**Background**
A maker of plasma ashers strips resist from 200 mm wafers, one at a time, in a vacuum chamber. It needs a wafer elevator for this chamber: a single-axis lift that hangs under the chamber floor and raises a set of lift pins inside. The pins take each wafer from the robot, lay it on the heated stage, hold it just above the stage during ashing and hand it back.

**Goals**
- Travel at least 22 mm, and hold any height between, such as 10 mm over the stage, within 1 mm.
- Return to each taught height within 0.1 mm.
- Make the full travel in 1 s.
- Last 3 million cycles: five years at about 70 wafers an hour.
- Keep its height when power fails.
- Survive an overrun at either end, even with the position signal lost.
- Cost at most 2,500 dollars, parts and assembly, at 200 a year.

**Constraints**
- The chamber changes between air and 0.01 mbar, with oxygen plasma. Nothing may rub or carry grease on its vacuum side.
- The chamber floor reaches 100 °C, the air below it 45 °C.
- Chamber floor: a hole for a 62.5 mm spigot, 25.4 mm deep; four M6 bolts on a 61 mm square; a 68 x 4 mm O-ring on the flat underside.
- Pin carrier: four M3 screws on a 22 mm circle, centred by a ball in a 9.7 mm cone. Its seat is 84.3 mm above the floor's underside at hand-off. With a wafer it weighs 0.5 kg. A fitter's hand may push sideways with 100 N, just below the carrier's seat.
- The host's light barrier looks through a 4 mm slot that moves with the lift, 52 mm to the right of the lift axis, 50 mm in front of it and 308 mm below the chamber floor at hand-off.
- The host offers 24 V DC at 2.5 A, 5 V for sensors, and dry air at 5 bar. Its interlocked panels enclose the lift.
- Room: 170 mm wide, 125 mm deep, 420 mm below the chamber floor.
- Mass: at most 7 kg, since one technician holds it overhead.

## Design

**A load that changes sign**

The pins stand in vacuum and the drive stands in air, so air pressure pushes the moving shaft up into the chamber. With a seal of 21 mm mean diameter that is 346 mm² x 0.1 N/mm² = 35 N. The moving parts weigh about 12 N, and the pin carrier and wafer 5 N. Vented, the load hangs down with 17 N; pumped down, it pulls up with 18 N. Any play in the drive would show as a jump in height between the two. I size the drive for 80 N, over twice the vacuum load, and 130 N at peak.

The other large load is the fitter's hand: 100 N at the head, almost 300 mm above the lower guides.

**Sealing a stroke without rubbing**

A sliding O-ring on a 12 mm shaft is the cheap seal, with only 11 N of vacuum load. But 3 million cycles of 50 mm are 150 km of greased rubbing at the edge of the vacuum, which the brief forbids. So the seal is a bellows.

A formed bellows typically moves about a quarter of its length in long service, so 25 mm would need some 100 mm. An edge-welded one does it with a free length of 55 mm. It has 80 folds of 0.1 mm 316L, 15 mm inside and 27 outside. Each fold moves 25 / 80 = 0.31 mm, and the bellows works between 37.6 and 62.6 mm.

Flange, bellows, cap and shaft are 316L and become one weldment. The shaft's angle to the flange is then left to chance. The flange has six screws and the head four, so their patterns line up again every 30°; screw slots of ±15° therefore always bring the head square to the chamber bolts.

The shaft and its head are turned from one bar. The neck under the head is 6.35 mm; the hand bends it with 100 N x 24 mm, or 95 MPa.

**Screw or air**

A 16 mm air cylinder gives 100 N at 5 bar and is cheap, but it knows only its two ends. The hold over the stage would need a third stop, and the lift would move when the air fails.

A Tr10 x 2 screw holds any height. Its lead angle is atan(2 / (π x 9)) = 4.0°, against a friction angle of 7.1° at a friction of 0.12 on 15° flanks, so it locks without a brake. A ball screw would run more easily, but needs a brake and costs more; the cost aim speaks against it. Lifting 80 N takes 80 x 4.5 mm x tan 11.1° = 0.071 N m. The bought 24 V servo motor gives 0.10. At 1,500 rpm the lift moves at 50 mm/s.

The nut is in two parts, of self-lubricating acetal. A spring between the upper one and the carriage gives 33 N, more than the 26 N or so that weight, payload, wipers and the squeezed bellows press down with. The lead nut thus stays on one flank when the load reverses, and the upper nut can follow 1 mm of wear.

**Where the motor goes**

In line under the screw, the motor (98.5 mm) and a coupling of about 25 mm would reach 25 mm below the frame. That makes 401 mm of the 420 allowed, and fills the space in front of the wall that the driver board needs. I stand the motor beside the carriage instead, where the frame has width to spare, and join the two by a toothed belt below the bulkhead, 75 to 75 teeth. The motor slides 3 mm to tension the belt. Its pulley covers its screws, so the pulley has four holes for the key.

**An open frame from plate**

Steel is out: the frame's plates weigh 2.9 kg in aluminium and would weigh 8.4 kg in steel. Milled from one block, the frame would start at 14.5 kg of aluminium. At 200 a year a casting has to pay for its pattern and still needs the same seats cut.

So a back plate and a side rib, both 9.5 mm, form an angle, and a bulkhead and a top plate, both 12.7 mm, close it. All are milled from 6061-T6. Bulkhead and top plate each take their sideways place from a round dowel fit at the same distance from the frame's edge; the second dowel stands in a slot. This keeps the rods upright. Two risers of 27 mm leave room for a key at the chamber bolts. The chamber plate carries the spigot and both seal faces.

**Guiding a tall head**

A profile rail would be stiffer, but it wants a long accurate seat and costs more. Two 8 mm ground rods with four ball bushes serve. The rods stand 25 mm in front of and behind the lift axis, so the screw pushes midway between them. The rear bushes are 69.5 mm apart, and half the hand's push puts 50 N x 289 / 69.5 = 208 N on one, against 392 N static.

The carriage is one milled block. A turned post stands on it, and a split coupling joins the post to the shaft, so that the vacuum weldment comes off whole. A bent steel flag arm on the carriage reaches down to the light barrier.

**Ends of travel**

Two slotted optical switches stand 26.2 mm apart in travel, 0.6 mm beyond each end of the 25 mm stroke. A urethane buffer follows 0.4 mm later and yields 3 mm before metal meets. If the encoder is lost, the board's voltage limit should hold the lift to about 80 mm/s. Driven on into a buffer of about 280 N/mm, it should stall within 2.7 mm, at 750 N. The double-row angular contact bearing takes thrust both ways and bears 1.4 kN static.

**Bought parts and wiring**

Motor with encoder, belt, pulleys, rods, bushes, bearing, buffers, O-rings, switches and plugs are bought. The chamber ring is silicone, squeezed 0.95 of 4 mm. All electric parts stand on the frame, so no wire moves with the lift. The encoder's wires, which run under the warm top plate, have PTFE insulation.

**Order of assembly**

1. Clip the ribbon to the rib; join back plate, rib and bulkhead.
2. Fit bearing, retainer, stop screws, rods and lower buffer.
3. Build the carriage with post, bushes, nuts and lead screw, run it onto the rods and fit the bearing nut.
4. Fit upper buffer, top plate and risers.
5. Weld and leak-test the bellows unit, screw it to the chamber plate, lower both on and close the coupling.
6. Fit motor, belt, switches, board, harnesses and flag arm.

**Check against the brief**

- Travel: met, 25 mm against 22. Holding any height within 1 mm: met by the screw and encoder, 0.001 mm a count.
- Return within 0.1 mm: to be tested.
- Full travel in 1 s: 23 mm at 50 mm/s and 2 mm at 10 make 0.66 s plus ramps; to be tested.
- 3 million cycles: bellows life, nut wear and the motor's brushes are to be tested.
- Height without power: to be tested with fresh grease; the screw holds while thread friction stays above 0.07. If it slips, the motor needs a brake.
- Overrun: to be tested. Only 0.3 mm is left before metal, so the warm buffer's stiffness must be worked out first. A stalled lift may need a finger at the pulley; the buyer must say if that will do.
- Cost: not costed; quotes must show whether it keeps within 2,500 dollars. The plain screw without a brake, the round rods and the plate frame serve it.
- Clean vacuum side: met; all rubbing parts and grease are in air, and the shaft runs 1.5 mm clear of the bellows.
- Vacuum and plasma: leak rate and O-ring life are to be tested.
- Temperatures: to be tested.
- Chamber floor, pin carrier and light barrier: met, with a 62.5 x 25.4 mm spigot, bolts on 61, screws on 22, the seat at 457.2 + 3.5 - 376.4 = 84.3 mm, and the 4 mm slot only 0.4 mm low, at 308.4.
- Sideways push: met, with 95 MPa in the neck (316L yields at 170), 104 MPa in the post's 12 mm stem (100 N x 176 mm; 303 yields at 190), about 170 MPa in a hardened rod (75 N x 113 mm, at the bottom of the travel; yield above 400) and 208 of 392 N on a bush.
- Supply: not shown. Motor 2.5 A and logic 0.02 A can reach 2.52 A, so the board's 2.5 A limit must come down; full current is to be tested.
- Room: met, 154 x 111 mm of 170 x 125, and 376.4 mm of 420 below the floor.
- Mass: 5.9 kg estimated; to be weighed.

Some weak spots stay open. The 130 N peak depends on a greased screw; a greasing interval must be set. The limit switches report to the host, which must stop the motor; the buyer has yet to confirm this. The encoder's wires are unscreened; miscounts would call for a screen. A worn bellows means a new weldment, shaft included; I must ask the buyer whether to stock one.

design.py (build123d, millimetres) builds the pieces and their assembly, and ends with product, the parts list, where each made piece names the folder of its shop programs. Its other words: bodies: what moves as one, the first standing still; joins: how the copies of a body hold; joints: a tree, each at 0 in the pose drawn; stops: copies that meet at the end of a range; couples: gears, screws, belts and cables; springs: their two ends; order: each copy with the way it comes from, and how far; show: about six seconds of the product at work; stands: false if it is held, hung or bolted down; mounted: what a wall, door or bench holds; part_of: the larger machine; in_place: wound, tied or threaded where it sits; carries: the load of its use; yearly: how many are made in a year; spec: the ratings, loads, sizes and flows of such a product; lead: screwed in along its way; drives: what moves each axis; tools: tool points with their payload; harnesses: wires and cables with their ends, holds and runs, cut to length; tolerances: datums, sizes and fits that matter, by piece. Part 1 of 3:

FILE: design.py
"""Wafer elevator for the process chamber of a plasma asher: servo motor, belt, lead screw and a bellows-sealed lift shaft."""

import math

from build123d import *


# Frame: x runs from its left edge, y = 0 is the back plate's front face, z = 0 its lower end
UP, DOWN, LEFT, RIGHT, FRONT, BACK = (0, 0, 1), (0, 0, -1), (-1, 0, 0), (1, 0, 0), (0, -1, 0), (0, 1, 0)
FRAME_W, FRAME_D, FRAME_H = 146, 100, 324
WALL_T, PLATE_T = 9.5, 12.7  # back plate and rib; cross plates
CORNER = 3.2
CORNERS = ((-1, -1), (-1, 1), (1, 1), (1, -1))
SLIP, EDGE_BREAK, LEAD_IN, END_CHAMFER = 0.02, 0.3, 0.4, 0.5  # a slip fit's clearance, and the chamfers of edges, bores and shaft ends
RIB_X = 112.5
RIB_MID, RIB_OUTSIDE = RIB_X + WALL_T / 2, RIB_X + WALL_T
RIB_FOOT_BEVEL, RIB_TOP_BEVEL = 4, 17
NOTCH_Y, NOTCH_TOP, CUTTER_R = -76.5, 239.5, 3.2
COVER_HOLES_Z = (26, 251)
BULKHEAD_Z = 101.6
BULKHEAD_TOP = BULKHEAD_Z + PLATE_T
BULKHEAD_MID = BULKHEAD_Z + PLATE_T / 2
WIREWAY_Y, WIREWAY_W, WIREWAY_DEPTH = -58, 40, 6.5
PAIR_NOTCH_W, PAIR_NOTCH_L = 8, 33  # the motor pair is laid into the bulkhead's rear left corner from the side
RIB_SCREWS_Z = (20, 125, 225, 295)
BULKHEAD_SCREWS_X, BULKHEAD_SCREWS_Y = (15, 60), (-88, -22)
TOP_SCREWS_X, TOP_SCREWS_Y = (25, 65, 100), (-73.5, -30)
BULKHEAD_DOWELS_X, TOP_DOWELS_X = (85, 28), (85, 13)  # the first of each pair stands in a hole, the second in a slot
RIB_DOWEL_Z = 310  # in a level slot of the back plate, it brings the two top edges flush
DOWEL_D, DOWEL_L, DOWEL_LEAD, DOWEL_PROUD, DOWEL_ROOM, DOWEL_SLOT = 4, 12, 0.63, 4.5, 1.5, 2  # ISO 8734
DOWEL_SEAT_D = DOWEL_D - 0.02  # a press fit in aluminium
DOWEL_SEAT, DOWEL_SOCKET = DOWEL_L - DOWEL_PROUD + DOWEL_ROOM, DOWEL_PROUD + DOWEL_ROOM
SPARE_HOLES = ((59, -79.5), (59, -22.5))
FRAME_THREAD, TOP_THREAD, COVER_THREAD, STOP_THREAD, FLANGE_THREAD, M3_THREAD = 12, 9, 8, 8, 10, 7  # depths of the blind threads

# Lift axis
LIFT_X, LIFT_Y = 83.5, -43
HEADROOM, FOOTROOM = 7.5, 25.5  # to metal: from the coupling up to the top plate, and from the carriage down to the stop screws
STROKE, OVERTRAVEL, BUFFER_GIVE = 25, 0.4, 3  # midway between the limit switches; from each switch to its buffer; from there to metal
TRAVEL_UP, TRAVEL_DOWN = HEADROOM - BUFFER_GIVE, FOOTROOM - BUFFER_GIVE
UPPER_LIMIT, LOWER_LIMIT = TRAVEL_UP - OVERTRAVEL, OVERTRAVEL - TRAVEL_DOWN
TRANSFER = (UPPER_LIMIT + LOWER_LIMIT + STROKE) / 2
HOME = TRANSFER - STROKE
STOP_SCREWS = [(LIFT_X + 13.5 * side, LIFT_Y - 22 * side) for side in (-1, 1)]  # their heads take the carriage while the nut's washers are 0.7 clear
ROD_D, ROD_OFFSET = 8, 25
ROD_L, ROD_SEAT, ROD_THREAD, ROD_SCREW_RECESS = 224, 3, 12, 5.5
RODS = ((LIFT_X, LIFT_Y - ROD_OFFSET), (LIFT_X, LIFT_Y + ROD_OFFSET))
BUFFER_D, BUFFER_BORE, BUFFER_L = 14, 7.6, 12  # one grips each end of the rear rod; 280 N/mm, squeezed a quarter at most
STOP_TUBE_D, STOP_TUBE_BORE, STOP_SPIGOT_L = 18, 9, 8

# Risers and chamber plate
RISER_W, RISER_H, RISER_LEAD_IN = 12, 27, 0.6
RISER_Z = FRAME_H + PLATE_T
RISERS_X = (6.3, 135.3)
RISER_SCREWS_Y, CHAMBER_SCREWS_Y = (-88.5, -14.5), (-55.3, -3.7)
RISER_DOWEL_Y = -35  # two pins in line in each riser put the chamber plate's boss on the lift axis
CHAMBER_Z = RISER_Z + RISER_H
SEAL_FACE_Z = CHAMBER_Z + PLATE_T
CHAMBER_LEFT, CHAMBER_W, CHAMBER_FRONT, CHAMBER_D = 1.5, 152.4, -83, 89
BOSS_D, BOSS_H, BOSS_CHAMFER, PORT_D = 62.5, 25.4, 2.5, 31
BOLT_SQUARE, BOLT_HOLE, BOLT_RECESS, BOLT_RECESS_DEPTH = 61, 6.6, 11, 6.5
CHAMBER_RING = (68, 4)
CHAMBER_GROOVE = (68.1, 78.2, 3.05)  # inside, outside, depth; its inner wall backs the ring against the air

# Bellows, shaft and head
FLANGE_D, FLANGE_T, FLANGE_CIRCLE, FLANGE_SCREWS, FLANGE_FIRST = 58, 6.35, 49, 6, 30
FLANGE_RECESS_D = FLANGE_D + 0.5
FLANGE_SLOT = 30  # degrees; the flange turns in its slots until the head's threads stand square to the chamber bolts
FLANGE_RING, FLANGE_GROOVE = (34.59, 2.62), (34.5, 41.5, 2)  # AS568-126
BELLOWS_ID, BELLOWS_OD = 15, 27
LIP_T, LIP_NECK_D, LIP_H = 0.8, 23, 2.8
LIP_RIM_T, LIP_RIM_D = 0.3, 26  # three plies thick, each lip's rim melts together with an end diaphragm
BELLOWS_PLY, BELLOWS_FOLDS, BELLOWS_FREE = 0.1, 80, 55  # each fold moves about 0.3 mm, for a long life
STOP_Z = FRAME_H - HEADROOM
CAP_Z = STOP_Z + 0.5
BELLOWS_Z = CAP_Z + LIP_H
BELLOWS_L = CHAMBER_Z - LIP_H - BELLOWS_Z
SHAFT_D = 12  # the shank bears 100 N across the head, and runs down into the coupling
LAND_D, LAND_L, LAND_SHOULDER_D, LAND_SHOULDER_L, CAP_RECESS_D = 14, 1, 14.6, 1.5, 18  # the cap's seat on the shaft, thin enough to weld right through
NECK_D, NECK_L = 6.35, 20  # under the head
NECK_CONE = (SHAFT_D - NECK_D) / 2
HEAD_D, HEAD_T, HEAD_TOP, HEAD_CIRCLE = 28, 8, 457.2, 22
HEAD_CONE_D, HEAD_CONE_ANGLE = 9.7, 120
HEAD_CONE_DEPTH = HEAD_CONE_D / 2 / math.tan(math.radians(HEAD_CONE_ANGLE / 2))
HEAD_Z = HEAD_TOP - HEAD_T

# Carriage: sizes from the lift axis and its underside
CARRIAGE_Z, CARRIAGE_W, CARRIAGE_H = 145, 37, 109
CARRIAGE_FRONT, CARRIAGE_UPPER_FRONT, CARRIAGE_BACK = -49, -38, 37
GAP_FROM, GAP_TO, GAP_FLOOR = 63, 81.5, -13
CARRIAGE_TOP = CARRIAGE_Z + CARRIAGE_H
CARRIAGE_SIDE = LIFT_X + CARRIAGE_W / 2
BUFFER_POCKET_D, BUFFER_POCKET = 18, BULKHEAD_TOP + BUFFER_L + TRAVEL_DOWN - CARRIAGE_Z  # with room for the lower buffer to bulge
STOP_TUBE_L = FRAME_H - BUFFER_L - TRAVEL_UP - CARRIAGE_TOP
BUSH_D, BUSH_L, ROD_CLEARANCE_D = 15, 24, 10
BUSH_GROOVE_D, BUSH_GROOVE_W, BUSH_GROOVE_AT = 14.3, 1.1, 3.8  # from each end to its groove's middle
BUSH_FLOOR = 3
CIRCLIP_T, CIRCLIP_BORE, CIRCLIP_GAP, CIRCLIP_EYE, CIRCLIP_EYE_TURN = 1, 11, 3.5, 1.2, 25  # the upper front bush stands on it; its lugs keep clear of the rod
CIRCLIP_GROOVE_D, CIRCLIP_GROOVE_W, CIRCLIP_Z = 15.7, 1.1, GAP_TO + 1.5  # the groove of DIN 472
BUSH_SPACER_D, BUSH_SPACER_BORE, BUSH_SPACER_L = 14, 11, 45.5  # the upper rear bush stands on it, under the stop tube's spigot
BUSH_SPACER_Z = BUFFER_POCKET + BUSH_FLOOR + BUSH_L
LOWER_BUSHES = ((-ROD_OFFSET, BUSH_FLOOR), (ROD_OFFSET, BUSH_SPACER_Z - BUSH_L))  # y, lower end
UPPER_BUSHES = ((-ROD_OFFSET, CIRCLIP_Z + CIRCLIP_T), (ROD_OFFSET, BUSH_SPACER_Z + BUSH_SPACER_L))
BUSHES = LOWER_BUSHES + UPPER_BUSHES  # 100 N across the head puts at most 210 N on one
BUSH_SCREW_L, BUSH_SCREW_TIP = 10, 0.4
REAM_STOCK, REAM_SHORT = 0.3, 0.6  # the reamer stops above the floor, within the bush's chamfer
POST_D, POST_PILOT_D, POST_PILOT, POST_SOCKET = 16, 16, 6, 7  # the pilot ends short of its socket's floor, so that only the foot seats
POST_FOOT_D, POST_FOOT_T = 28, 4  # 4.3 kN keeps it shut under 100 N across the head, and the stud gives 5.3 to 8.9
POST_CONE = (POST_FOOT_D - POST_D) / 2
POST_STUD_D, POST_STUD_L, POST_RELIEF_D, POST_RELIEF_L, POST_CHAMFER = 12, 21.5, 9.4, 3.5, 1.2  # M12
POST_FLATS, POST_FLATS_Z, POST_FLATS_L = 13, 16, 8
POST_THREAD = POST_PILOT + POST_STUD_L + 3

# Split coupling between post and lift shaft
COUPLING_Z, COUPLING_D, COUPLING_GAP = 278, 29, 1
BLOCK_W, COUPLING_CAP_W, COUPLING_CAP_H = 18, 13.5, 33
COUPLING_SCREWS = [(y, z) for y in (-10, 10) for z in (6.5, 26.5)]
POST_TOP = COUPLING_Z + 15  # off the middle of the screws, so that neither half fits upside down
POST_BODY_L = COUPLING_Z - CARRIAGE_TOP - 1
COLLAR_D, COLLAR_T, COLLAR_PLAY = 13.8, 3, 0.1  # post and shaft butt with collars that the coupling traps
COLLAR_RECESS_D, COLLAR_RECESS_H = COLLAR_D + 0.6, 2 * (COLLAR_T + COLLAR_PLAY)

# Lead screw Tr10 x 2, its bearing and its two-part nut
SCREW_D, LEAD, SCREW_ROOT, NUT_CORE, NUT_ROOT, THREAD_ANGLE = 10, 2, 7.5, 8, 10.5, 30  # ISO 2904, right hand
THREAD_TIP = 0.65  # the groove's floor in screw and nuts, for 0.1 of backlash that the spring takes up
SCREW_TOP, SCREW_COLLAR_D, SCREW_COLLAR, SCREW_RELIEF_D, THREAD_FROM = 192, 12, 2, 7.2, 6
BEARING_BORE, BEARING_D, BEARING_W, INNER_RING_D = 10, 19, 7, 12.8  # 3800, two rows in angular contact
SHOULDER_BORE, BEARING_PROUD = 17, 0.6  # the outer ring stands proud of the recess by more than all tolerances
RETAINER_D, RETAINER_T, RETAINER_CIRCLE = 38, 4, 26  # flush with the bulkhead
RETAINER_RECESS_D, RETAINER_RECESS = RETAINER_D + 0.6, RETAINER_T + BEARING_PROUD
NUT_KEY_HOLE, NUT_HEAD_ROOM = 4.5, 6.5  # under each of the lead nut's screws, in the bulkhead and in the retainer
JOURNAL_L = BEARING_W - 0.3  # short of the inner ring, which the bearing nut clamps against the collar
SHOULDER_Z = BULKHEAD_TOP - RETAINER_T
BEARING_Z = SHOULDER_Z - BEARING_W
BEARING_SEAT = BULKHEAD_TOP - BEARING_Z
LOCKNUT_D, LOCKNUT_H, LOCKNUT_FLATS, LOCKNUT_NOSE_D, LOCKNUT_NOSE_H, LOCKNUT_PITCH = 15.6, 5, 14, 12.4, 1, 0.75  # M10 x 0.75
LOCK_THREAD_L, LOCK_RELIEF_D, LOCK_RELIEF_L = 5.5, 8.9, 1.2  # the relief lies beyond the journal, within this length
DRIVE_D, DRIVE_FLAT, DRIVE_FLAT_L, SCREW_END = 6.35, 0.4, 5, 70.7
NUT_CIRCLE, NUT_TIP_R, NUT_FLANGE_T = 28, 4.5, 4
NUT_D, NUT_NOSE_D, NUT_BODY_H = 20, 16, 16
DOG_W, DOG_H, DOG_PLAY, DOG_CLEARANCE = 5, 4, 1, 0.25  # the take-up nut follows wear by DOG_PLAY
DOG_OFFSET = 1.5  # off the axis, the dogs enter one way round only; dogs and slot are cut at a set angle to their threads
NUT_H = NUT_BODY_H + DOG_H
SPRING_D, SPRING_WIRE, SPRING_L, SPRING_FREE, SPRING_COILS = 19.6, 1.6, 15, 25, 3  # 33 N, more than carriage, payload and bellows press down
TAKE_UP_COLLAR, TAKE_UP_H = 4, 16
TAKE_UP_Z = CARRIAGE_Z + NUT_H + DOG_PLAY
SPRING_Z = TAKE_UP_Z + TAKE_UP_COLLAR
NUT_ROOM_D, NUT_ROOM_H = NUT_D + 1, SPRING_Z + SPRING_L - CARRIAGE_Z
SCREW_ROOM_D, SCREW_ROOM_H = SCREW_D + 2, math.ceil(SCREW_TOP - CARRIAGE_Z + FOOTROOM + 1)
DOG_BORE = 11  # the dogs clear the thread
NUT_LEAD_IN = (DOG_BORE - NUT_CORE) / 2

# Belt drive, GT2
BELT_PITCH, BELT_TEETH, BELT_W, BELT_BACK, BELT_LAND = 2, 130, 9, 0.38, 0.25
BELT_TOOTH = ((0.2, 0.68), (0.46, 0.46), (0.6, 0))  # half a tooth: along the belt, depth
PULLEY_TEETH, PULLEY_FLANGE_D, PULLEY_FLANGE_T, PULLEY_FACE = 75, 53, 1.1, 11
HUB_D, HUB_H, PULLEY_Z, PULLEY_SCREW_L, PULLEY_SCREW_TIP = 16, 5.5, 79.2, 5, 2.3
STAKE_GROOVE, KEY_HOLE_D = (43, 45, 0.4), 3.5
PULLEY_H = PULLEY_FACE + 2 * PULLEY_FLANGE_T
HUB_Z = PULLEY_Z + PULLEY_H + HUB_H / 2
PITCH_R = PULLEY_TEETH * BELT_PITCH / (2 * math.pi)
CENTRES, BELT_ANGLE = (BELT_TEETH - PULLEY_TEETH) * BELT_PITCH / 2, 27
SCREW_TURN = BELT_ANGLE + 90 + 15 * 360 / PULLEY_TEETH
MOTOR_TURN = BELT_ANGLE + 90 + 13.5 * 360 / PULLEY_TEETH
CREST_Z = SHOULDER_Z + LEAD * (0.5 - SCREW_TURN / 360)  # where a crest of the lead screw faces +x

# Motor, encoder and belt tensioner: sizes from the motor's axis
MOTOR_X = LIFT_X - CENTRES * math.cos(math.radians(BELT_ANGLE))
MOTOR_Y = LIFT_Y - CENTRES * math.sin(math.radians(BELT_ANGLE))
MOTOR_Z = BULKHEAD_TOP
MOTOR_D, CAN_H, END_CAP_D, END_CAP_H, BRUSH_BOSS = 52, 63.5, 48, 19, 24.5
PILOT_D, PILOT_H, MOTOR_THREAD, MOTOR_SHAFT_IN, MOTOR_SLIDE = 22, 2.5, 8, 20, 3
PILOT_RECESS_W, PILOT_RECESS = PILOT_D + 0.5, PILOT_H + 0.5
MOTOR_SQUARE, SHAFT_SLOT_W = 27.5, 10
MOTOR_HOLES = [(x * MOTOR_SQUARE / 2, y * MOTOR_SQUARE / 2) for x, y in CORNERS]
CAN_DIMPLE_D, SEAM = 3, 0.3  # a seam is as wide as deep
ENCODER_W, ENCODER_D, ENCODER_H, ENCODER_CHEEK = 38, 44, 16, 0.8
END_CAP_Z = MOTOR_Z + CAN_H
ENCODER_Z = END_CAP_Z + END_CAP_H
TERMINAL_Z = END_CAP_Z + 10.5
POTTING_L, POTTING_W, POTTING_T, POTTING_X = 18, 14, 3, MOTOR_X - 1
PIN_PITCH, ENCODER_PLUG_W, ENCODER_PLUG_D, ENCODER_PLUG_H, ENCODER_HEADER_H, ENCODER_SLOT = 2.54, 13, 5, 6.5, 5, 1.2
ENCODER_PLUG_Y = MOTOR_Y - ENCODER_D / 2
ENCODER_PLUG_AT = Vector(MOTOR_X, ENCODER_PLUG_Y - ENCODER_PLUG_D / 2, ENCODER_Z + ENCODER_HEADER_H)
STRAP_T, STRAP_W, STRAP_LEG, STRAP_BELOW = 0.8, 11.5, 17.5, 6.5  # its lower edge lies this far below the screws
LUG_W, LUG_D, LUG_H, LUG_R = 12.5, 5, 7, 1.5
LUG_THREAD = 7
LUG_X, LUG_OFFSET = LUG_W / 2 - STRAP_LEG, MOTOR_D / 2 + STRAP_T + LUG_D / 2
TENSION_Z, STRAP_SIDES = 123.8, (-1, 1)
TENSION_POST_X, TENSION_POST_W, TENSION_POST_D, TENSION_POST_H = 6, 6, 20, 15
TENSION_EYE_Y, TENSION_RECESS_D, TENSION_RECESS = FRAME_D + MOTOR_Y - LUG_OFFSET, 6.5, 1.5  # from the post's outer end
TENSION_POST_HOLES = [(0, 10), (0, 16.5)]

# Flag arm: sizes from the lift axis and the carriage's underside
ARM_T, ARM_BEND_R, ARM_FLANGE, ARM_RELIEF = 1.5, 2.5, 9.5, 0.8
ARM_LEFT, ARM_RIGHT, ARM_BOTTOM, ARM_TOP, ARM_SHOULDER = -17.5, 58.5, 1, 64.5, 20
ARM_LEG_LEFT, ARM_TIP_LEFT, ARM_TIP, ARM_SLOT_TOP, ARM_SLOT_W, ARM_SLOT_DEPTH = 41, 46, -98, -78.5, 4, 4.5
ARM_HOLES = [(x, z) for x in (-12, 13) for z in (12.5, 50.6)]
ARM_ADJUST, ARM_EAR = 3.5, 1.5  # the ears close the corners between the flanges to 0.6

# Limit switches and their vane
VANE_Y, VANE_Z, VANE_H, VANE_T, VANE_LEG, VANE_BLADE = -32.5, 195, 20, 0.8, 17, 8.5
VANE_HOLES = ((-11.5, -5), (-11.5, 5))  # y from the blade, z from its middle
SWITCH_L, SWITCH_W, SWITCH_H, SWITCH_EAR, SWITCH_HOLES, SWITCH_BODY, SWITCH_SLOT = 24.7, 6.4, 10.8, 3.2, 19, 12.4, 3.2  # H21 outline
SWITCHES_Z = (VANE_Z - VANE_H / 2 + LOWER_LIMIT, VANE_Z + VANE_H / 2 + UPPER_LIMIT)
SWITCH_SCREWS = [(side * SWITCH_HOLES / 2, 0) for side in (-1, 1)]
HOLDER_L, HOLDER_H, HOLDER_T, HOLDER_HOLES, PLINTH_L, PLINTH_H = 46, 12, 3, 37, 25, 6.5  # each switch goes in from outside, on a holder
SWITCH_SETTING, WINDOW_L = 2, 28  # the holder slides so far up and down over its window in the rib
WINDOW_H = HOLDER_H + 2 * SWITCH_SETTING + 2
HOLDER_SLOTS = [(side * HOLDER_HOLES / 2, 0) for side in (-1, 1)]
HOLDER_SCREWS = [(VANE_Y + y, z) for z in SWITCHES_Z for y, _ in HOLDER_SLOTS]
SWITCH_X = RIB_OUTSIDE - PLINTH_H

# Driver board: its parts are placed from its middle
BOARD_X, BOARD_Z, BOARD_W, BOARD_H, BOARD_T, SPACER_H = 59.5, 42.5, 85, 65, 1.6, 6
BOARD_Y = -SPACER_H - BOARD_T
BOARD_HOLE_D, BOARD_HOLES = 3.2, [(38 * x, 28 * z) for x, z in CORNERS]
BRIDGE_AT, REGULATOR_AT, TAB_HOLE_H, TAB_T, SINK_T = (-17.3, -13), (15.2, -22), 17.5, 1.5, 1.2
BRIDGE_ROWS, REGULATOR_ROWS = (9.58, 4.5), (3.15,)  # TO-220: from the back of the tab to the rows of leads
BRIDGE_TAB_CORNER, BRIDGE_SINK_R, REGULATOR_SINK_R = 2.5, 1, 0.6
SINK_H, SINK_LIFT = 21, 1  # clear of the tracks
MOTOR_HEADER_AT, MOTOR_NETS = (-36, 0.5), "OUT1 OUT2"  # from pin 1 on
RIBBON_HEADER_AT, RIBBON_NETS = (36, 0.3), "+24V +24V +24V +24V PWM TRIP FAULT GND BRAKE GND DIR GND GND GND GND GND"

# Clips, ties and crimp plugs
CLIP_L, CLIP_H, CLIP_T, CLIP_GAP = 25.4, 8.5, 1.3, 0.8  # the gap under the sprung tongue is less than the ribbon is thick
CLIP_LOOP, CLIP_PINCH, CLIP_TONGUE, CLIP_FLARE = 6, 14, 17, 1.2  # the tongue ends short of the pulley
CLIP_SETTLE = 0.9  # the sloping tongue draws a ribbon this much further in
P_CLIP_REACH, P_CLIP_D, P_CLIP_W, P_CLIP_T = 9.5, 3, 10, 1.2  # it closes on bundles of 3.1
P_CLIP_RISE = P_CLIP_T + P_CLIP_D / 2
TIE_BASE_W, TIE_BASE_T, TIE_SADDLE_W, TIE_SADDLE_H, TIE_SLOT_W, TIE_SLOT_H = 19, 2, 12, 4.6, 5, 1.5
TIE_BASES = ((11, 91), (16, 165), (134, 186), (134, 128))  # x, z on the back plate: two for the motor pair, two for the upper switch's lead
TIE_BORE = 2.8  # drawn tight into the insulation
HOST_PLUG_L, HOST_PLUG_T, HOST_PLUG_EARS, HOST_PLUG_WALLS, HOST_PLUG_ENTRY, WIRE_ENTRY_D = 20, 5.5, 10, 1.5, 3, 1.8

# Ribbon cable: its middle line runs from the board to the rib, up its inner face, through its notch and back along its outer face
RIBBON_W, RIBBON_T, RIBBON_CORES = 20.3, 0.95, len(RIBBON_NETS.split())
RIBBON_Y, RIBBON_EXIT_Y = -66, BOARD_Y - 11.7
RIBBON_TURN = 8  # it turns back over its socket, and in its loop, as wide as its cores need
RIBBON_LOW, RIBBON_HIGH = BOARD_Z + RIBBON_HEADER_AT[1], sum(SWITCHES_Z) / 2
RIBBON_LOOP_X, RIBBON_LOOP_Y = 144.5, -80  # slipped out of the last clip, the plug has this loop's length to spare
RIBBON_SLEEVE_Z, RIBBON_SLEEVE_L, RIBBON_SLEEVE_H, RIBBON_SLEEVE_T, RIBBON_SLEEVE_PLAY = 58, 58, 5.5, 0.2, 0.5
LOWER_CLIP_Y, LOWER_CLIP_Z, UPPER_CLIP_Z = -78.5, 73, 155  # the lower clip opens to the rear and the upper one to the front
TAIL_CLIP_Y, TAIL_CLIP_Z = -55, RIBBON_HIGH - RIBBON_W / 2 - CLIP_T - 1  # open upward, it keeps the ribbon's end off the flag arm
SOCKET_W, SOCKET_L, SOCKET_DEPTH, SOCKET_KEY, HEADER_PIN = 6.4, 25.4, 6.5, 4.5, 0.64  # IEC 60603-13
SUPPLY_PLUG_W, SUPPLY_PLUG_L, SUPPLY_PLUG_H, SUPPLY_COVER_T, SUPPLY_PLUG_Y = 8.8, 28, 12, 1.8, -35
SUPPLY_PLUG_X = RIB_OUTSIDE + SUPPLY_COVER_T + RIBBON_T / 2  # the rib backs it while the host's socket is pushed in

# Motor pair: the brushes' leads meet beside the end cap, and a loop over them lets the motor slide
PAIR_D = 3.5
PAIR_FORK, BRUSH_LEAD_BEND = (6.5, MOTOR_Y, 194), (12.5, 16)  # x, and y from the motor's axis
PAIR_LOOP = [(7.5, -63, 204), (7.5, -54, 200), (8, -47, 190), (14, -20, 183)]
PAIR_DROP = (PAIR_NOTCH_W / 2, -PAIR_NOTCH_W, BULKHEAD_MID)
PAIR_BOW = [(4, -12, 75), (10, -28, 59), (18, -37, 47)]

# Encoder harness: up from the motor, along under the top plate, over the rib's bevel and down outside it
P_CLIPS_X, P_CLIP_Y, HARNESS_CLIP_Y, HARNESS_CLIP_Z = (43.5, 127.3), -84, -92, 292
HARNESS_X, HARNESS_Y, HARNESS_Z = RIB_OUTSIDE + CLIP_H / 2, P_CLIP_Y - P_CLIP_REACH, FRAME_H - P_CLIP_RISE
HARNESS_DROP_Y = HARNESS_CLIP_Y + (CLIP_T + CLIP_LOOP) / 2
MARKER_FOOT, MARKER_HEAD = (21.5, -92, 263), (27.5, -92, 291)  # the ends of its white shrink sleeve
HARNESS_SPAN = [(x, y, HARNESS_Z) for x, y in ((62, HARNESS_Y), (83, P_CLIP_Y), (93, P_CLIP_Y), (114, HARNESS_Y))]
HARNESS_TURN = [(139, HARNESS_Y, HARNESS_Z), (138, -90.5, 310), (HARNESS_X, HARNESS_DROP_Y, 306.5)]
# Each tie stands midway between two points of the way, its head turned so far about the bundle
TIES = [((P_CLIPS_X[0], HARNESS_Y, HARNESS_Z), HARNESS_SPAN[0], 0), (*HARNESS_SPAN[2:], 90), (*HARNESS_TURN[1:], -140)]
HARNESS_TAIL = [(HARNESS_X, HARNESS_DROP_Y, 277), (137, -93, 265), (141, -96, 257), (141, -95, 251)]
HOST_PLUG_AT = (141, -84, 251)

# Limit switches' leads, outside the rib
GROMMET_HOLE, GROMMET_BORE, GROMMET_GRIP, GROMMET_RIM_D, GROMMET_RIM_T, GROMMET_L = 8.5, 5, 0.5, 12, 1.5, 9  # it lines the hole down to the switch
LEAD_D, LEAD_CLIP_Y, LEAD_CLIP_Z = 3.1, -32, 128
LOWER_LEAD_BOW = [(135, -32.5, 162), (138, -28, 152), (127, -23, 141)]  # each bow leaves its holder free to be set
UPPER_LEAD_BOW = [(135, -31, 210), (139, -18, 209), (135, -7, 199)]
SENSOR_PLUG_Z = 90  # the plugs hang plumb, one against the rib and one against the back plate

SUPPLY_AMPS, ENCODER_AMPS, SWITCH_AMPS, SIGNAL_AMPS = 2.5, 0.06, 0.02, 0.005
SIGNAL_WIRE, MOTOR_WIRE = "AWG22 PTFE", "AWG20"  # one wire, contact and crimp tool serve the three latching plugs
ENCODER_WIRES = [("ENC_0V", "black", ENCODER_AMPS), ("ENC_INDEX", "blue", SIGNAL_AMPS), ("ENC_A", "yellow", SIGNAL_AMPS),
                 ("ENC_5V", "red", ENCODER_AMPS), ("ENC_B", "white", SIGNAL_AMPS)]  # the order of a HEDS module's pins
SWITCH_NETS = ["LIMIT_5V", "LIMIT_LOWER", "LIMIT_UPPER", "LIMIT_0V"]  # each switch leaves the other's pin empty
ENCODER_WAYS, SENSOR_PLUG_WAYS = len(ENCODER_WIRES), len(SWITCH_NETS)
SENSOR_PLUGS_AT = [(RIB_OUTSIDE + HOST_PLUG_EARS / 2, LEAD_CLIP_Y + P_CLIP_REACH, SENSOR_PLUG_Z),
                   (TIE_BASES[-1][0], -(SENSOR_PLUG_WAYS * PIN_PITCH + HOST_PLUG_WALLS) / 2, SENSOR_PLUG_Z)]

PITCH = {3: 0.5, 4: 0.7, 12: 1.75}
CLEAR = {3: 3.4, 4: 4.5}
CAP_HEAD = {3: (5.5, 2.5), 4: (7, 3)}
RECESS_D, RECESS_DEPTH, COUNTERSINK_D = 8, 4.5, 6.7  # for M4 cap screws; for M3, ISO 10642
LOCK_WASHER_T, SMALL_LOCK_WASHER_T, WASHER_T, ARM_WASHER_T, SLOT_WASHER_T = 1.2, 1, 0.5, 0.8, 0.8

ABOVE, BELOW = (Align.CENTER, Align.CENTER, Align.MIN), (Align.CENTER, Align.CENTER, Align.MAX)


def seats(points, outward):
    """Places on a face, with z along its outward normal."""
    return [Plane(origin=point, z_dir=outward).location for point in points]


def level(pattern, z, outward=UP, x=0, y=0):
    """A pattern of (x, y) about a centre, on a level face."""
    return seats([(x + u, y + v, z) for u, v in pattern], outward)


def ring_of(circle, count, start):
    return [(circle / 2 * math.cos(a), circle / 2 * math.sin(a)) for a in (math.radians(start + k * 360 / count) for k in range(count))]


def bore(places, d, depth):
    """Through or flat-bottomed holes; a through thread is one at its major diameter."""
    with Locations(*places):
        Cylinder(d / 2, depth, align=BELOW, mode=Mode.SUBTRACT)


def drill(places, d, depth):
    """Blind holes that end in a 118 degree point."""
    bore(places, d, depth)
    with Locations(*[place * Pos(0, 0, -depth) for place in places]):
        Cone(0, d / 2, d / 2 / math.tan(math.radians(59)), align=BELOW, mode=Mode.SUBTRACT)


def tap(places, d, depth):
    """Blind threads, drilled three pitches deeper."""
    bore(places, d, depth)
    drill(places, d - PITCH[d], depth + 3 * PITCH[d])


def counterbore(places, through):
    """Holes for sunk M4 cap screws."""
    bore(places, CLEAR[4], through)
    bore(places, RECESS_D, RECESS_DEPTH)


def lead_in(places, d, size=LEAD_IN):
    with Locations(*places):
        Cone(d / 2, d / 2 + size, size, align=BELOW, mode=Mode.SUBTRACT)


def dowel_slot(place):
    """Leaves a pin free along x."""
    with BuildSketch(Plane(origin=place.position, x_dir=RIGHT, z_dir=place.z_axis.direction)) as socket:
        SlotCenterToCenter(DOWEL_SLOT, DOWEL_D + SLIP)
    extrude(socket.sketch, amount=-DOWEL_SOCKET, mode=Mode.SUBTRACT)


def dowel_sockets(hole, slot):
    """A slip hole, and a slot for the second pin."""
    drill([hole], DOWEL_D + SLIP, DOWEL_SOCKET)
    dowel_slot(slot)


def groove(z, inside, outside, depth):
    with BuildSketch(Plane.XY.offset(z)) as ring:
        Circle(outside / 2)
        Circle(inside / 2, mode=Mode.SUBTRACT)
    extrude(ring.sketch, amount=-depth, mode=Mode.SUBTRACT)


def trapezoid_thread(root_d, crest_d, phase, start, end):
    """Cuts a right-hand groove from z = start to end; it faces +x at z = phase."""
    mouth = crest_d / 2 + math.copysign(0.2, crest_d - root_d)
    half = THREAD_TIP / 2 + abs(mouth - root_d / 2) * math.tan(math.radians(THREAD_ANGLE / 2))
    with BuildSketch(Plane.XZ, mode=Mode.PRIVATE) as section:
        Polygon((root_d / 2, -THREAD_TIP / 2), (mouth, -half), (mouth, half), (root_d / 2, THREAD_TIP / 2), align=None)
    with BuildLine(mode=Mode.PRIVATE) as path:
        Helix(LEAD, LEAD, root_d / 2)
    turn = sweep(section.sketch, path.line, is_frenet=True, mode=Mode.PRIVATE)
    for k in range(math.floor((start - phase) / LEAD - 0.5), math.ceil((end - phase) / LEAD + 0.5)):
        add(Pos(0, 0, phase + k * LEAD) * turn, mode=Mode.SUBTRACT)


def bent_strip(along_x, along_y, t, r):
    """Section of a square bend, its outer corner at the origin."""
    with BuildSketch() as section:
        with Locations((r + t, r + t)):
            Circle(r + t)
            Circle(r, mode=Mode.SUBTRACT)
        Rectangle(r + t, r + t, align=Align.MIN, mode=Mode.INTERSECT)
        if along_x > r + t:
            with Locations((r + t, 0)):
                Rectangle(along_x - r - t, t, align=Align.MIN)
        with Locations((0, r + t)):
            Rectangle(t, along_y - r - t, align=Align.MIN)
    return section.sketch


def tube(inside, outside, length):
    with BuildPart() as sleeve:
        Cylinder(outside / 2, length, align=ABOVE)
        Hole(inside / 2)
    return sleeve.part


CENTRE, LIFT_AXIS = [(0, 0)], [(LIFT_X, LIFT_Y)]
FLANGE_HOLES = ring_of(FLANGE_CIRCLE, FLANGE_SCREWS, FLANGE_FIRST)
NUT_HOLES, RETAINER_HOLES = ring_of(NUT_CIRCLE, 3, 60), ring_of(RETAINER_CIRCLE, 3, 0)
HEAD_HOLES = ring_of(HEAD_CIRCLE, 4, 45)
CHAMBER_SCREWS = [(x, y) for x in RISERS_X for y in CHAMBER_SCREWS_Y]
RISER_SCREWS = [(x, y) for x in RISERS_X for y in RISER_SCREWS_Y]
RISER_DOWELS = [(x, RISER_DOWEL_Y) for x in RISERS_X]
TOP_SCREWS = [(x, WALL_T / 2) for x in TOP_SCREWS_X]
SUNK_TOP_SCREWS = [(RIB_MID, y) for y in TOP_SCREWS_Y]  # flush, out of the way of the chamber bolts
BACK_SCREWS = [(RIB_MID, z) for z in RIB_SCREWS_Z] + [(x, BULKHEAD_MID) for x in BULKHEAD_SCREWS_X]
BULKHEAD_DOWELS = [(x, BULKHEAD_MID) for x in BULKHEAD_DOWELS_X]
TOP_DOWELS = [(x, WALL_T / 2) for x in TOP_DOWELS_X]
TENSION_POST_SCREWS = [(TENSION_POST_X, MOTOR_Y + side * (LUG_OFFSET + TENSION_EYE_Y - y)) for side in STRAP_SIDES for _, y in TENSION_POST_HOLES]
BOARD_SCREWS = [(BOARD_X + x, BOARD_Z + z) for x, z in BOARD_HOLES]
CHAMBER_BOLTS = [(x * BOLT_SQUARE / 2, y * BOLT_SQUARE / 2) for x, y in CORNERS]
BUSH_SCREWS = [(y, z + BUSH_L - BUSH_GROOVE_AT) for y, z in BUSHES] + [(ROD_OFFSET, CARRIAGE_H - STOP_SPIGOT_L / 2)]  # the last holds the stop tube
VANE_SCREWS = [(VANE_Y - LIFT_Y + y, VANE_Z - CARRIAGE_Z + z) for y, z in VANE_HOLES]
P_CLIP_SCREWS = [(x, P_CLIP_Y) for x in P_CLIPS_X]


# ---- Frame


def make_back_plate():
    with BuildPart() as plate:
        Box(FRAME_W, WALL_T, FRAME_H, align=Align.MIN)
        chamfer(plate.edges().filter_by(Axis.Y).group_by(Axis.Z)[0], CORNER)
        counterbore(seats([(x, WALL_T, z) for x, z in BACK_SCREWS], BACK), WALL_T)
        tap(level([(x, WALL_T / 2) for x in TOP_SCREWS_X], FRAME_H), 4, TOP_THREAD)
        bore(seats([(x, 0, z) for x, z in BOARD_SCREWS], FRONT), 3, WALL_T)
        drill(level(TOP_DOWELS, FRAME_H), DOWEL_SEAT_D, DOWEL_SEAT)
        dowel_sockets(*seats([(x, 0, z) for x, z in BULKHEAD_DOWELS], FRONT))
        dowel_slot(*seats([(RIB_MID, 0, RIB_DOWEL_Z)], FRONT))
    return plate.part


def make_side_rib():
    with BuildPart() as rib:
        with BuildSketch(Plane.YZ) as outline:
            Polygon((0, 0), (0, FRAME_H), (RIB_TOP_BEVEL - FRAME_D, FRAME_H), (-FRAME_D, FRAME_H - RIB_TOP_BEVEL),
                    (-FRAME_D, NOTCH_TOP), (NOTCH_Y, NOTCH_TOP), (NOTCH_Y, BULKHEAD_TOP), (-FRAME_D, BULKHEAD_TOP),
                    (-FRAME_D, RIB_FOOT_BEVEL), (RIB_FOOT_BEVEL - FRAME_D, 0), align=None)
            fillet([v for v in outline.vertices() if abs(v.X - NOTCH_Y) < 0.01], CUTTER_R)
        extrude(amount=WALL_T)
        tap(seats([(WALL_T / 2, 0, z) for z in RIB_SCREWS_Z], BACK), 4, FRAME_THREAD)
        drill(seats([(WALL_T / 2, 0, RIB_DOWEL_Z)], BACK), DOWEL_SEAT_D, DOWEL_SEAT)
        tap(seats([(WALL_T / 2, -FRAME_D, z) for z in COVER_HOLES_Z], FRONT), 4, COVER_THREAD)
        tap(level([(WALL_T / 2, y) for y in TOP_SCREWS_Y], FRAME_H), 4, TOP_THREAD)
        counterbore(seats([(WALL_T, y, BULKHEAD_MID) for y in BULKHEAD_SCREWS_Y], RIGHT), WALL_T)
        with BuildSketch(Plane.YZ):
            with Locations(*[(VANE_Y, z) for z in SWITCHES_Z]):
                RectangleRounded(WINDOW_L, WINDOW_H, CUTTER_R)
        extrude(amount=WALL_T, mode=Mode.SUBTRACT)
        bore(seats([(0, y, z) for y, z in HOLDER_SCREWS], LEFT), 3, WALL_T)
        bore(seats([(0, LEAD_CLIP_Y, LEAD_CLIP_Z)], LEFT), 4, WALL_T)
    return rib.part


def make_bulkhead():
    with BuildPart() as bulkhead:
        with BuildSketch() as outline:
            Rectangle(RIB_X, FRAME_D, align=(Align.MIN, Align.MAX))
            chamfer(outline.vertices().group_by(Axis.Y)[0].sort_by(Axis.X)[0], CORNER)
            with Locations((RIB_X, WIREWAY_Y)):
                RectangleRounded(2 * WIREWAY_DEPTH, WIREWAY_W, CUTTER_R, mode=Mode.SUBTRACT)
            RectangleRounded(2 * PAIR_NOTCH_W, 2 * PAIR_NOTCH_L, CUTTER_R, mode=Mode.SUBTRACT)
            with Locations((MOTOR_X, MOTOR_Y)):  # the motor slides in slots to tension the belt
                SlotCenterToCenter(MOTOR_SLIDE, SHAFT_SLOT_W, mode=Mode.SUBTRACT)
                with Locations(*MOTOR_HOLES):
                    SlotCenterToCenter(MOTOR_SLIDE, CLEAR[3], mode=Mode.SUBTRACT)
        extrude(amount=PLATE_T)
        with BuildSketch(Plane(origin=(MOTOR_X, MOTOR_Y, PLATE_T))):
            SlotCenterToCenter(MOTOR_SLIDE, PILOT_RECESS_W)
        extrude(amount=-PILOT_RECESS, mode=Mode.SUBTRACT)
        bore(level(LIFT_AXIS, PLATE_T), SHOULDER_BORE, PLATE_T)
        bore(level(LIFT_AXIS, PLATE_T), BEARING_D, BEARING_SEAT)  # H7
        bore(level(LIFT_AXIS, PLATE_T), RETAINER_RECESS_D, RETAINER_RECESS)
        lead_in(level(LIFT_AXIS, PLATE_T - RETAINER_RECESS), BEARING_D)
        bore(level(RETAINER_HOLES, PLATE_T, UP, LIFT_X, LIFT_Y), 3, PLATE_T)
        bore(level(NUT_HOLES, PLATE_T, UP, LIFT_X, LIFT_Y), NUT_KEY_HOLE, PLATE_T)
        bore(level(RODS, PLATE_T), CLEAR[4], PLATE_T)
        bore(level(RODS, 0, DOWN), RECESS_D, ROD_SCREW_RECESS)
        bore(level(RODS, PLATE_T), ROD_D, ROD_SEAT)  # H7
        lead_in(level(RODS, PLATE_T), ROD_D)
        tap(level(TENSION_POST_SCREWS, PLATE_T), 3, M3_THREAD)
        tap(level(STOP_SCREWS, PLATE_T), 4, STOP_THREAD)
        tap(seats([(x, 0, PLATE_T / 2) for x in BULKHEAD_SCREWS_X], BACK), 4, FRAME_THREAD)
        tap(seats([(RIB_X, y, PLATE_T / 2) for y in BULKHEAD_SCREWS_Y], RIGHT), 4, FRAME_THREAD)
        drill(seats([(x, 0, PLATE_T / 2) for x in BULKHEAD_DOWELS_X], BACK), DOWEL_SEAT_D, DOWEL_SEAT)
    return bulkhead.part


def make_top_plate():
    with BuildPart() as plate:
        with Locations((0, -FRAME_D, 0)):
            Box(FRAME_W, FRAME_D + WALL_T, PLATE_T, align=Align.MIN)
        chamfer(plate.edges().filter_by(Axis.Z).group_by(Axis.Y)[0], CORNER)
        bore(level(LIFT_AXIS, PLATE_T), PORT_D, PLATE_T)
        bore(level(RODS, PLATE_T), ROD_D, PLATE_T)  # H7
        lead_in(level(RODS, 0, DOWN), ROD_D)
        bore(level(TOP_SCREWS + CHAMBER_SCREWS, PLATE_T), CLEAR[4], PLATE_T)
        counterbore(level(SUNK_TOP_SCREWS, PLATE_T), PLATE_T)
        bore(level(RISER_SCREWS + P_CLIP_SCREWS, PLATE_T), 4, PLATE_T)
        bore(level(SPARE_HOLES, PLATE_T), CLEAR[3], PLATE_T)
        dowel_sockets(*level(TOP_DOWELS, 0, DOWN))
        drill(level(RISER_DOWELS, PLATE_T), DOWEL_D + SLIP, DOWEL_SOCKET)
    return plate.part

def make_riser():
    with BuildPart() as riser:
        with Locations((0, -FRAME_D, 0)):
            Box(RISER_W, FRAME_D + CHAMBER_FRONT + CHAMBER_D, RISER_H, align=(Align.CENTER, Align.MIN, Align.MIN))
        counterbore(level([(0, y) for y in RISER_SCREWS_Y], RISER_H), RISER_H)
        lead_in(level([(0, y) for y in RISER_SCREWS_Y], RISER_H), RECESS_D, RISER_LEAD_IN)
        bore(level([(0, y) for y in CHAMBER_SCREWS_Y], RISER_H), CLEAR[4], RISER_H)
        bore(level([(0, RISER_DOWEL_Y)], RISER_H), DOWEL_SEAT_D, RISER_H)
    return riser.part


# ---- Vacuum feedthrough


def make_chamber_plate():
    with BuildPart() as plate:
        with Locations((CHAMBER_LEFT - LIFT_X, CHAMBER_FRONT - LIFT_Y, 0)):
            Box(CHAMBER_W, CHAMBER_D, PLATE_T, align=Align.MIN)
        Cylinder(BOSS_D / 2, PLATE_T + BOSS_H, align=ABOVE)
        chamfer(plate.edges().sort_by(Axis.Z)[-1], BOSS_CHAMFER)
        groove(PLATE_T, *CHAMBER_GROOVE)
        Hole(PORT_D / 2)
        bore(level(CENTRE, 0, DOWN), FLANGE_RECESS_D, FLANGE_T)  # the bellows takes up what the flange is off the lift axis
        tap(level(FLANGE_HOLES, FLANGE_T, DOWN), 4, FLANGE_THREAD)
        bore(level(CHAMBER_BOLTS, 0, DOWN), BOLT_HOLE, PLATE_T)
        bore(level(CHAMBER_BOLTS, 0, DOWN), BOLT_RECESS, BOLT_RECESS_DEPTH)
        bore(level(CHAMBER_SCREWS, PLATE_T, UP, -LIFT_X, -LIFT_Y), 4, PLATE_T)
        lead_in(level(CHAMBER_SCREWS, PLATE_T, UP, -LIFT_X, -LIFT_Y), 4)
        dowel_sockets(*level(RISER_DOWELS, 0, DOWN, -LIFT_X, -LIFT_Y))
    return plate.part


def make_bellows_flange():
    with BuildPart() as flange:
        Cylinder(FLANGE_D / 2, FLANGE_T, align=ABOVE)
        chamfer(flange.edges().filter_by(GeomType.CIRCLE), END_CHAMFER)
        Cylinder(LIP_NECK_D / 2, LIP_H, align=BELOW)
        with Locations((0, 0, -LIP_H)):
            Cylinder(LIP_RIM_D / 2, LIP_T, align=ABOVE)
            Cylinder(BELLOWS_OD / 2, LIP_RIM_T, align=ABOVE)
        groove(FLANGE_T, *FLANGE_GROOVE)
        Hole(BELLOWS_ID / 2)
        with BuildSketch():
            with BuildLine(mode=Mode.PRIVATE):
                arc = CenterArc((0, 0), FLANGE_CIRCLE / 2, FLANGE_FIRST - FLANGE_SLOT / 2, FLANGE_SLOT)
            with PolarLocations(0, FLANGE_SCREWS):
                SlotArc(arc, CLEAR[4])
        extrude(amount=FLANGE_T, mode=Mode.SUBTRACT)
    return flange.part


def make_bellows():  # edge-welded, vacuum inside
    return tube(BELLOWS_ID, BELLOWS_OD, BELLOWS_L)


def make_bellows_cap():
    with BuildPart() as cap:
        Cylinder(LIP_NECK_D / 2, LIP_H, align=ABOVE)
        with Locations((0, 0, LIP_H)):
            Cylinder(LIP_RIM_D / 2, LIP_T, align=BELOW)
            Cylinder(BELLOWS_OD / 2, LIP_RIM_T, align=BELOW)
        Hole(LAND_D / 2)
        bore(level(CENTRE, LIP_H), CAP_RECESS_D, LIP_H - LAND_L)
    return cap.part


def make_lift_shaft():  # one piece from coupling to head; z = 0 is the head's underside
    with BuildPart() as shaft:
        Cylinder(HEAD_D / 2, HEAD_T, align=ABOVE)
        chamfer(shaft.edges().filter_by(GeomType.CIRCLE), EDGE_BREAK)
        Cylinder(NECK_D / 2, NECK_L, align=BELOW)
        with Locations((0, 0, -NECK_L - NECK_CONE)):
            Cone(SHAFT_D / 2, NECK_D / 2, NECK_CONE, align=ABOVE)
            Cylinder(SHAFT_D / 2, HEAD_Z - POST_TOP - NECK_L - NECK_CONE, align=BELOW)
        with Locations((0, 0, CAP_Z + LAND_L - HEAD_Z)):
            Cylinder((LAND_D - SLIP) / 2, LAND_L, align=BELOW)
            Cylinder(LAND_SHOULDER_D / 2, LAND_SHOULDER_L, align=ABOVE)
            with Locations((0, 0, LAND_SHOULDER_L)):
                Cone(LAND_SHOULDER_D / 2, SHAFT_D / 2, (LAND_SHOULDER_D - SHAFT_D) / 2, align=ABOVE)
        with Locations((0, 0, POST_TOP - HEAD_Z)):
            Cylinder(COLLAR_D / 2, COLLAR_T, align=ABOVE)
        chamfer(shaft.edges().sort_by(Axis.Z)[0], END_CHAMFER)
        with Locations((0, 0, HEAD_T)):  # the pin spider's ball sits in the cone, and its four screws level it
            Cone(0, HEAD_CONE_D / 2, HEAD_CONE_DEPTH, align=BELOW, mode=Mode.SUBTRACT)
        bore(level(HEAD_HOLES, HEAD_T), 3, HEAD_T)
        lead_in(level(HEAD_HOLES, HEAD_T), 3)
    return shaft.part


def make_o_ring(inside, cord):
    with BuildPart() as ring:
        Torus((inside + cord) / 2, cord / 2)
    return ring.part


# ---- Carriage and guides


def make_carriage():
    with BuildPart() as carriage:
        with BuildSketch(Plane.YZ) as outline:
            Polygon((CARRIAGE_FRONT, 0), (CARRIAGE_BACK, 0), (CARRIAGE_BACK, CARRIAGE_H), (CARRIAGE_UPPER_FRONT, CARRIAGE_H),
                    (CARRIAGE_UPPER_FRONT, GAP_TO), (GAP_FLOOR, GAP_TO), (GAP_FLOOR, GAP_FROM), (CARRIAGE_FRONT, GAP_FROM), align=None)
            fillet([v for v in outline.vertices() if abs(v.X - GAP_FLOOR) < 0.01], 2 * CUTTER_R)
        extrude(amount=CARRIAGE_W / 2, both=True)
        for y, z in LOWER_BUSHES:
            top = level([(0, y)], CARRIAGE_H)
            bore(top, ROD_CLEARANCE_D, CARRIAGE_H)
            bore(top, BUSH_D - REAM_STOCK, CARRIAGE_H - z)
            bore(top, BUSH_D, CARRIAGE_H - z - REAM_SHORT)  # H7
            lead_in(top, BUSH_D)
        bore(level([(0, -ROD_OFFSET)], CIRCLIP_Z, DOWN), CIRCLIP_GROOVE_D, CIRCLIP_GROOVE_W)
        bore(level([(0, ROD_OFFSET)], 0, DOWN), BUFFER_POCKET_D, BUFFER_POCKET)
        bore(seats([(CARRIAGE_W / 2, y, z) for y, z in BUSH_SCREWS], RIGHT), 4, CARRIAGE_W / 2)
        bore(level(CENTRE, 0, DOWN), NUT_ROOM_D, NUT_ROOM_H)  # the nut's spring bears on its roof
        drill(level(CENTRE, 0, DOWN), SCREW_ROOM_D, SCREW_ROOM_H)
        tap(level(NUT_HOLES, 0, DOWN), 3, M3_THREAD)
        tap(level(CENTRE, CARRIAGE_H), POST_STUD_D, POST_THREAD)
        bore(level(CENTRE, CARRIAGE_H), POST_PILOT_D, POST_SOCKET)  # H7
        lead_in(level(CENTRE, CARRIAGE_H), POST_PILOT_D)
        tap(seats([(x, CARRIAGE_FRONT, z) for x, z in ARM_HOLES], FRONT), 3, M3_THREAD)
        tap(seats([(CARRIAGE_W / 2, y, z) for y, z in VANE_SCREWS], RIGHT), 3, M3_THREAD)
    return carriage.part


def make_lift_post():
    with BuildPart() as post:
        Cylinder(POST_FOOT_D / 2, POST_FOOT_T, align=ABOVE)
        chamfer(post.edges().sort_by(Axis.Z)[0], EDGE_BREAK)
        with Locations((0, 0, POST_FOOT_T)):
            Cone(POST_FOOT_D / 2, POST_D / 2, POST_CONE, align=ABOVE)
        Cylinder(POST_D / 2, POST_BODY_L, align=ABOVE)
        Cylinder(SHAFT_D / 2, POST_TOP - CARRIAGE_TOP, align=ABOVE)
        with Locations((0, 0, POST_TOP - CARRIAGE_TOP)):
            Cylinder(COLLAR_D / 2, COLLAR_T, align=BELOW)
        chamfer(post.edges().sort_by(Axis.Z)[-1], END_CHAMFER)
        Cylinder((POST_PILOT_D - SLIP) / 2, POST_PILOT, align=BELOW)
        Cylinder(POST_RELIEF_D / 2, POST_PILOT + POST_RELIEF_L, align=BELOW)
        with Locations((0, 0, -POST_PILOT - POST_RELIEF_L)):
            Cylinder(POST_STUD_D / 2, POST_STUD_L - POST_RELIEF_L, align=BELOW)
        chamfer(post.edges().sort_by(Axis.Z)[0], POST_CHAMFER)
        with Locations((0, 0, POST_FLATS_Z)):  # spanner flats
            with GridLocations(0, POST_FLATS + POST_D, 1, 2):
                Box(POST_D, POST_D, POST_FLATS_L, mode=Mode.SUBTRACT)
    return post.part


def coupling_half(side, width, height, hole):
    with BuildPart() as half:
        with Locations((side * (COUPLING_GAP + width) / 2, 0, 0)):
            Box(width, COUPLING_D, height, align=ABOVE)
        bore(level(CENTRE, height), SHAFT_D, height)
        with Locations((0, 0, POST_TOP - COUPLING_Z)):
            Cylinder(COLLAR_RECESS_D / 2, COLLAR_RECESS_H, mode=Mode.SUBTRACT)
        bore(seats([(side * (COUPLING_GAP / 2 + width), y, z) for y, z in COUPLING_SCREWS], (side, 0, 0)), hole, width)
    return half.part


def make_coupling_block():  # its top is the hard stop behind the upper buffer
    return coupling_half(-1, BLOCK_W, STOP_Z - COUPLING_Z, CLEAR[4])


def make_coupling_cap():
    return coupling_half(1, COUPLING_CAP_W, COUPLING_CAP_H, 4)


def make_guide_rod():
    with BuildPart() as rod:
        Cylinder(ROD_D / 2 - 0.005, ROD_L, align=ABOVE)
        chamfer(rod.edges().filter_by(GeomType.CIRCLE), 0.4)
        tap(level(CENTRE, 0, DOWN), 4, ROD_THREAD)
    return rod.part


def bush_groove(z):
    """A set screw's point stands in it, and holds without squeezing; z is its middle."""
    groove(z + BUSH_GROOVE_W / 2, BUSH_GROOVE_D, BUSH_D + 1, BUSH_GROOVE_W)


def make_ball_bush():
    with BuildPart() as bush:
        Cylinder(BUSH_D / 2, BUSH_L, align=ABOVE)
        chamfer(bush.edges().filter_by(GeomType.CIRCLE), 0.8)
        for z in (BUSH_GROOVE_AT, BUSH_L - BUSH_GROOVE_AT):
            bush_groove(z)
        bore(level(CENTRE, 0, DOWN) + level(CENTRE, BUSH_L), 12.2, 0.45)  # end seals
        Hole(ROD_D / 2 + 0.02)
    return bush.part


def make_bush_circlip():
    with BuildPart() as circlip:
        with BuildSketch():
            Circle(CIRCLIP_GROOVE_D / 2)
            Circle(CIRCLIP_BORE / 2, mode=Mode.SUBTRACT)
            Rectangle(CIRCLIP_GAP, CIRCLIP_GROOVE_D, align=(Align.CENTER, Align.MIN), mode=Mode.SUBTRACT)
            with PolarLocations((CIRCLIP_BORE + BUSH_D) / 4, 2, 90 - CIRCLIP_EYE_TURN, 2 * CIRCLIP_EYE_TURN, endpoint=True):
                Circle(CIRCLIP_EYE / 2, mode=Mode.SUBTRACT)
        extrude(amount=CIRCLIP_T)
    return circlip.part


def make_bush_spacer():
    return tube(BUSH_SPACER_BORE, BUSH_SPACER_D, BUSH_SPACER_L)


def make_stop_tube():  # stands in the carriage's rear bore and meets the upper buffer
    with BuildPart() as stop:
        Cylinder(STOP_TUBE_D / 2, STOP_TUBE_L, align=ABOVE)
        Cylinder((BUSH_D - SLIP) / 2, STOP_SPIGOT_L, align=BELOW)
        Hole(STOP_TUBE_BORE / 2)
        ends = stop.edges().filter_by(GeomType.CIRCLE).group_by(Axis.Z)
        chamfer(ends[0] + ends[-1], EDGE_BREAK)
        bush_groove(-STOP_SPIGOT_L / 2)
    return stop.part


def arm_corners():
    """Where the flat of the flag arm ends and its bends begin."""
    back = ARM_BEND_R + ARM_T
    mitre = back * math.tan(math.radians(22.5))
    return [Vector(ARM_RIGHT - back, ARM_TIP), Vector(ARM_RIGHT - back, ARM_TOP - ARM_RIGHT + ARM_SHOULDER - mitre),
            Vector(ARM_SHOULDER - mitre, ARM_TOP - back), Vector(ARM_LEFT, ARM_TOP - back)]
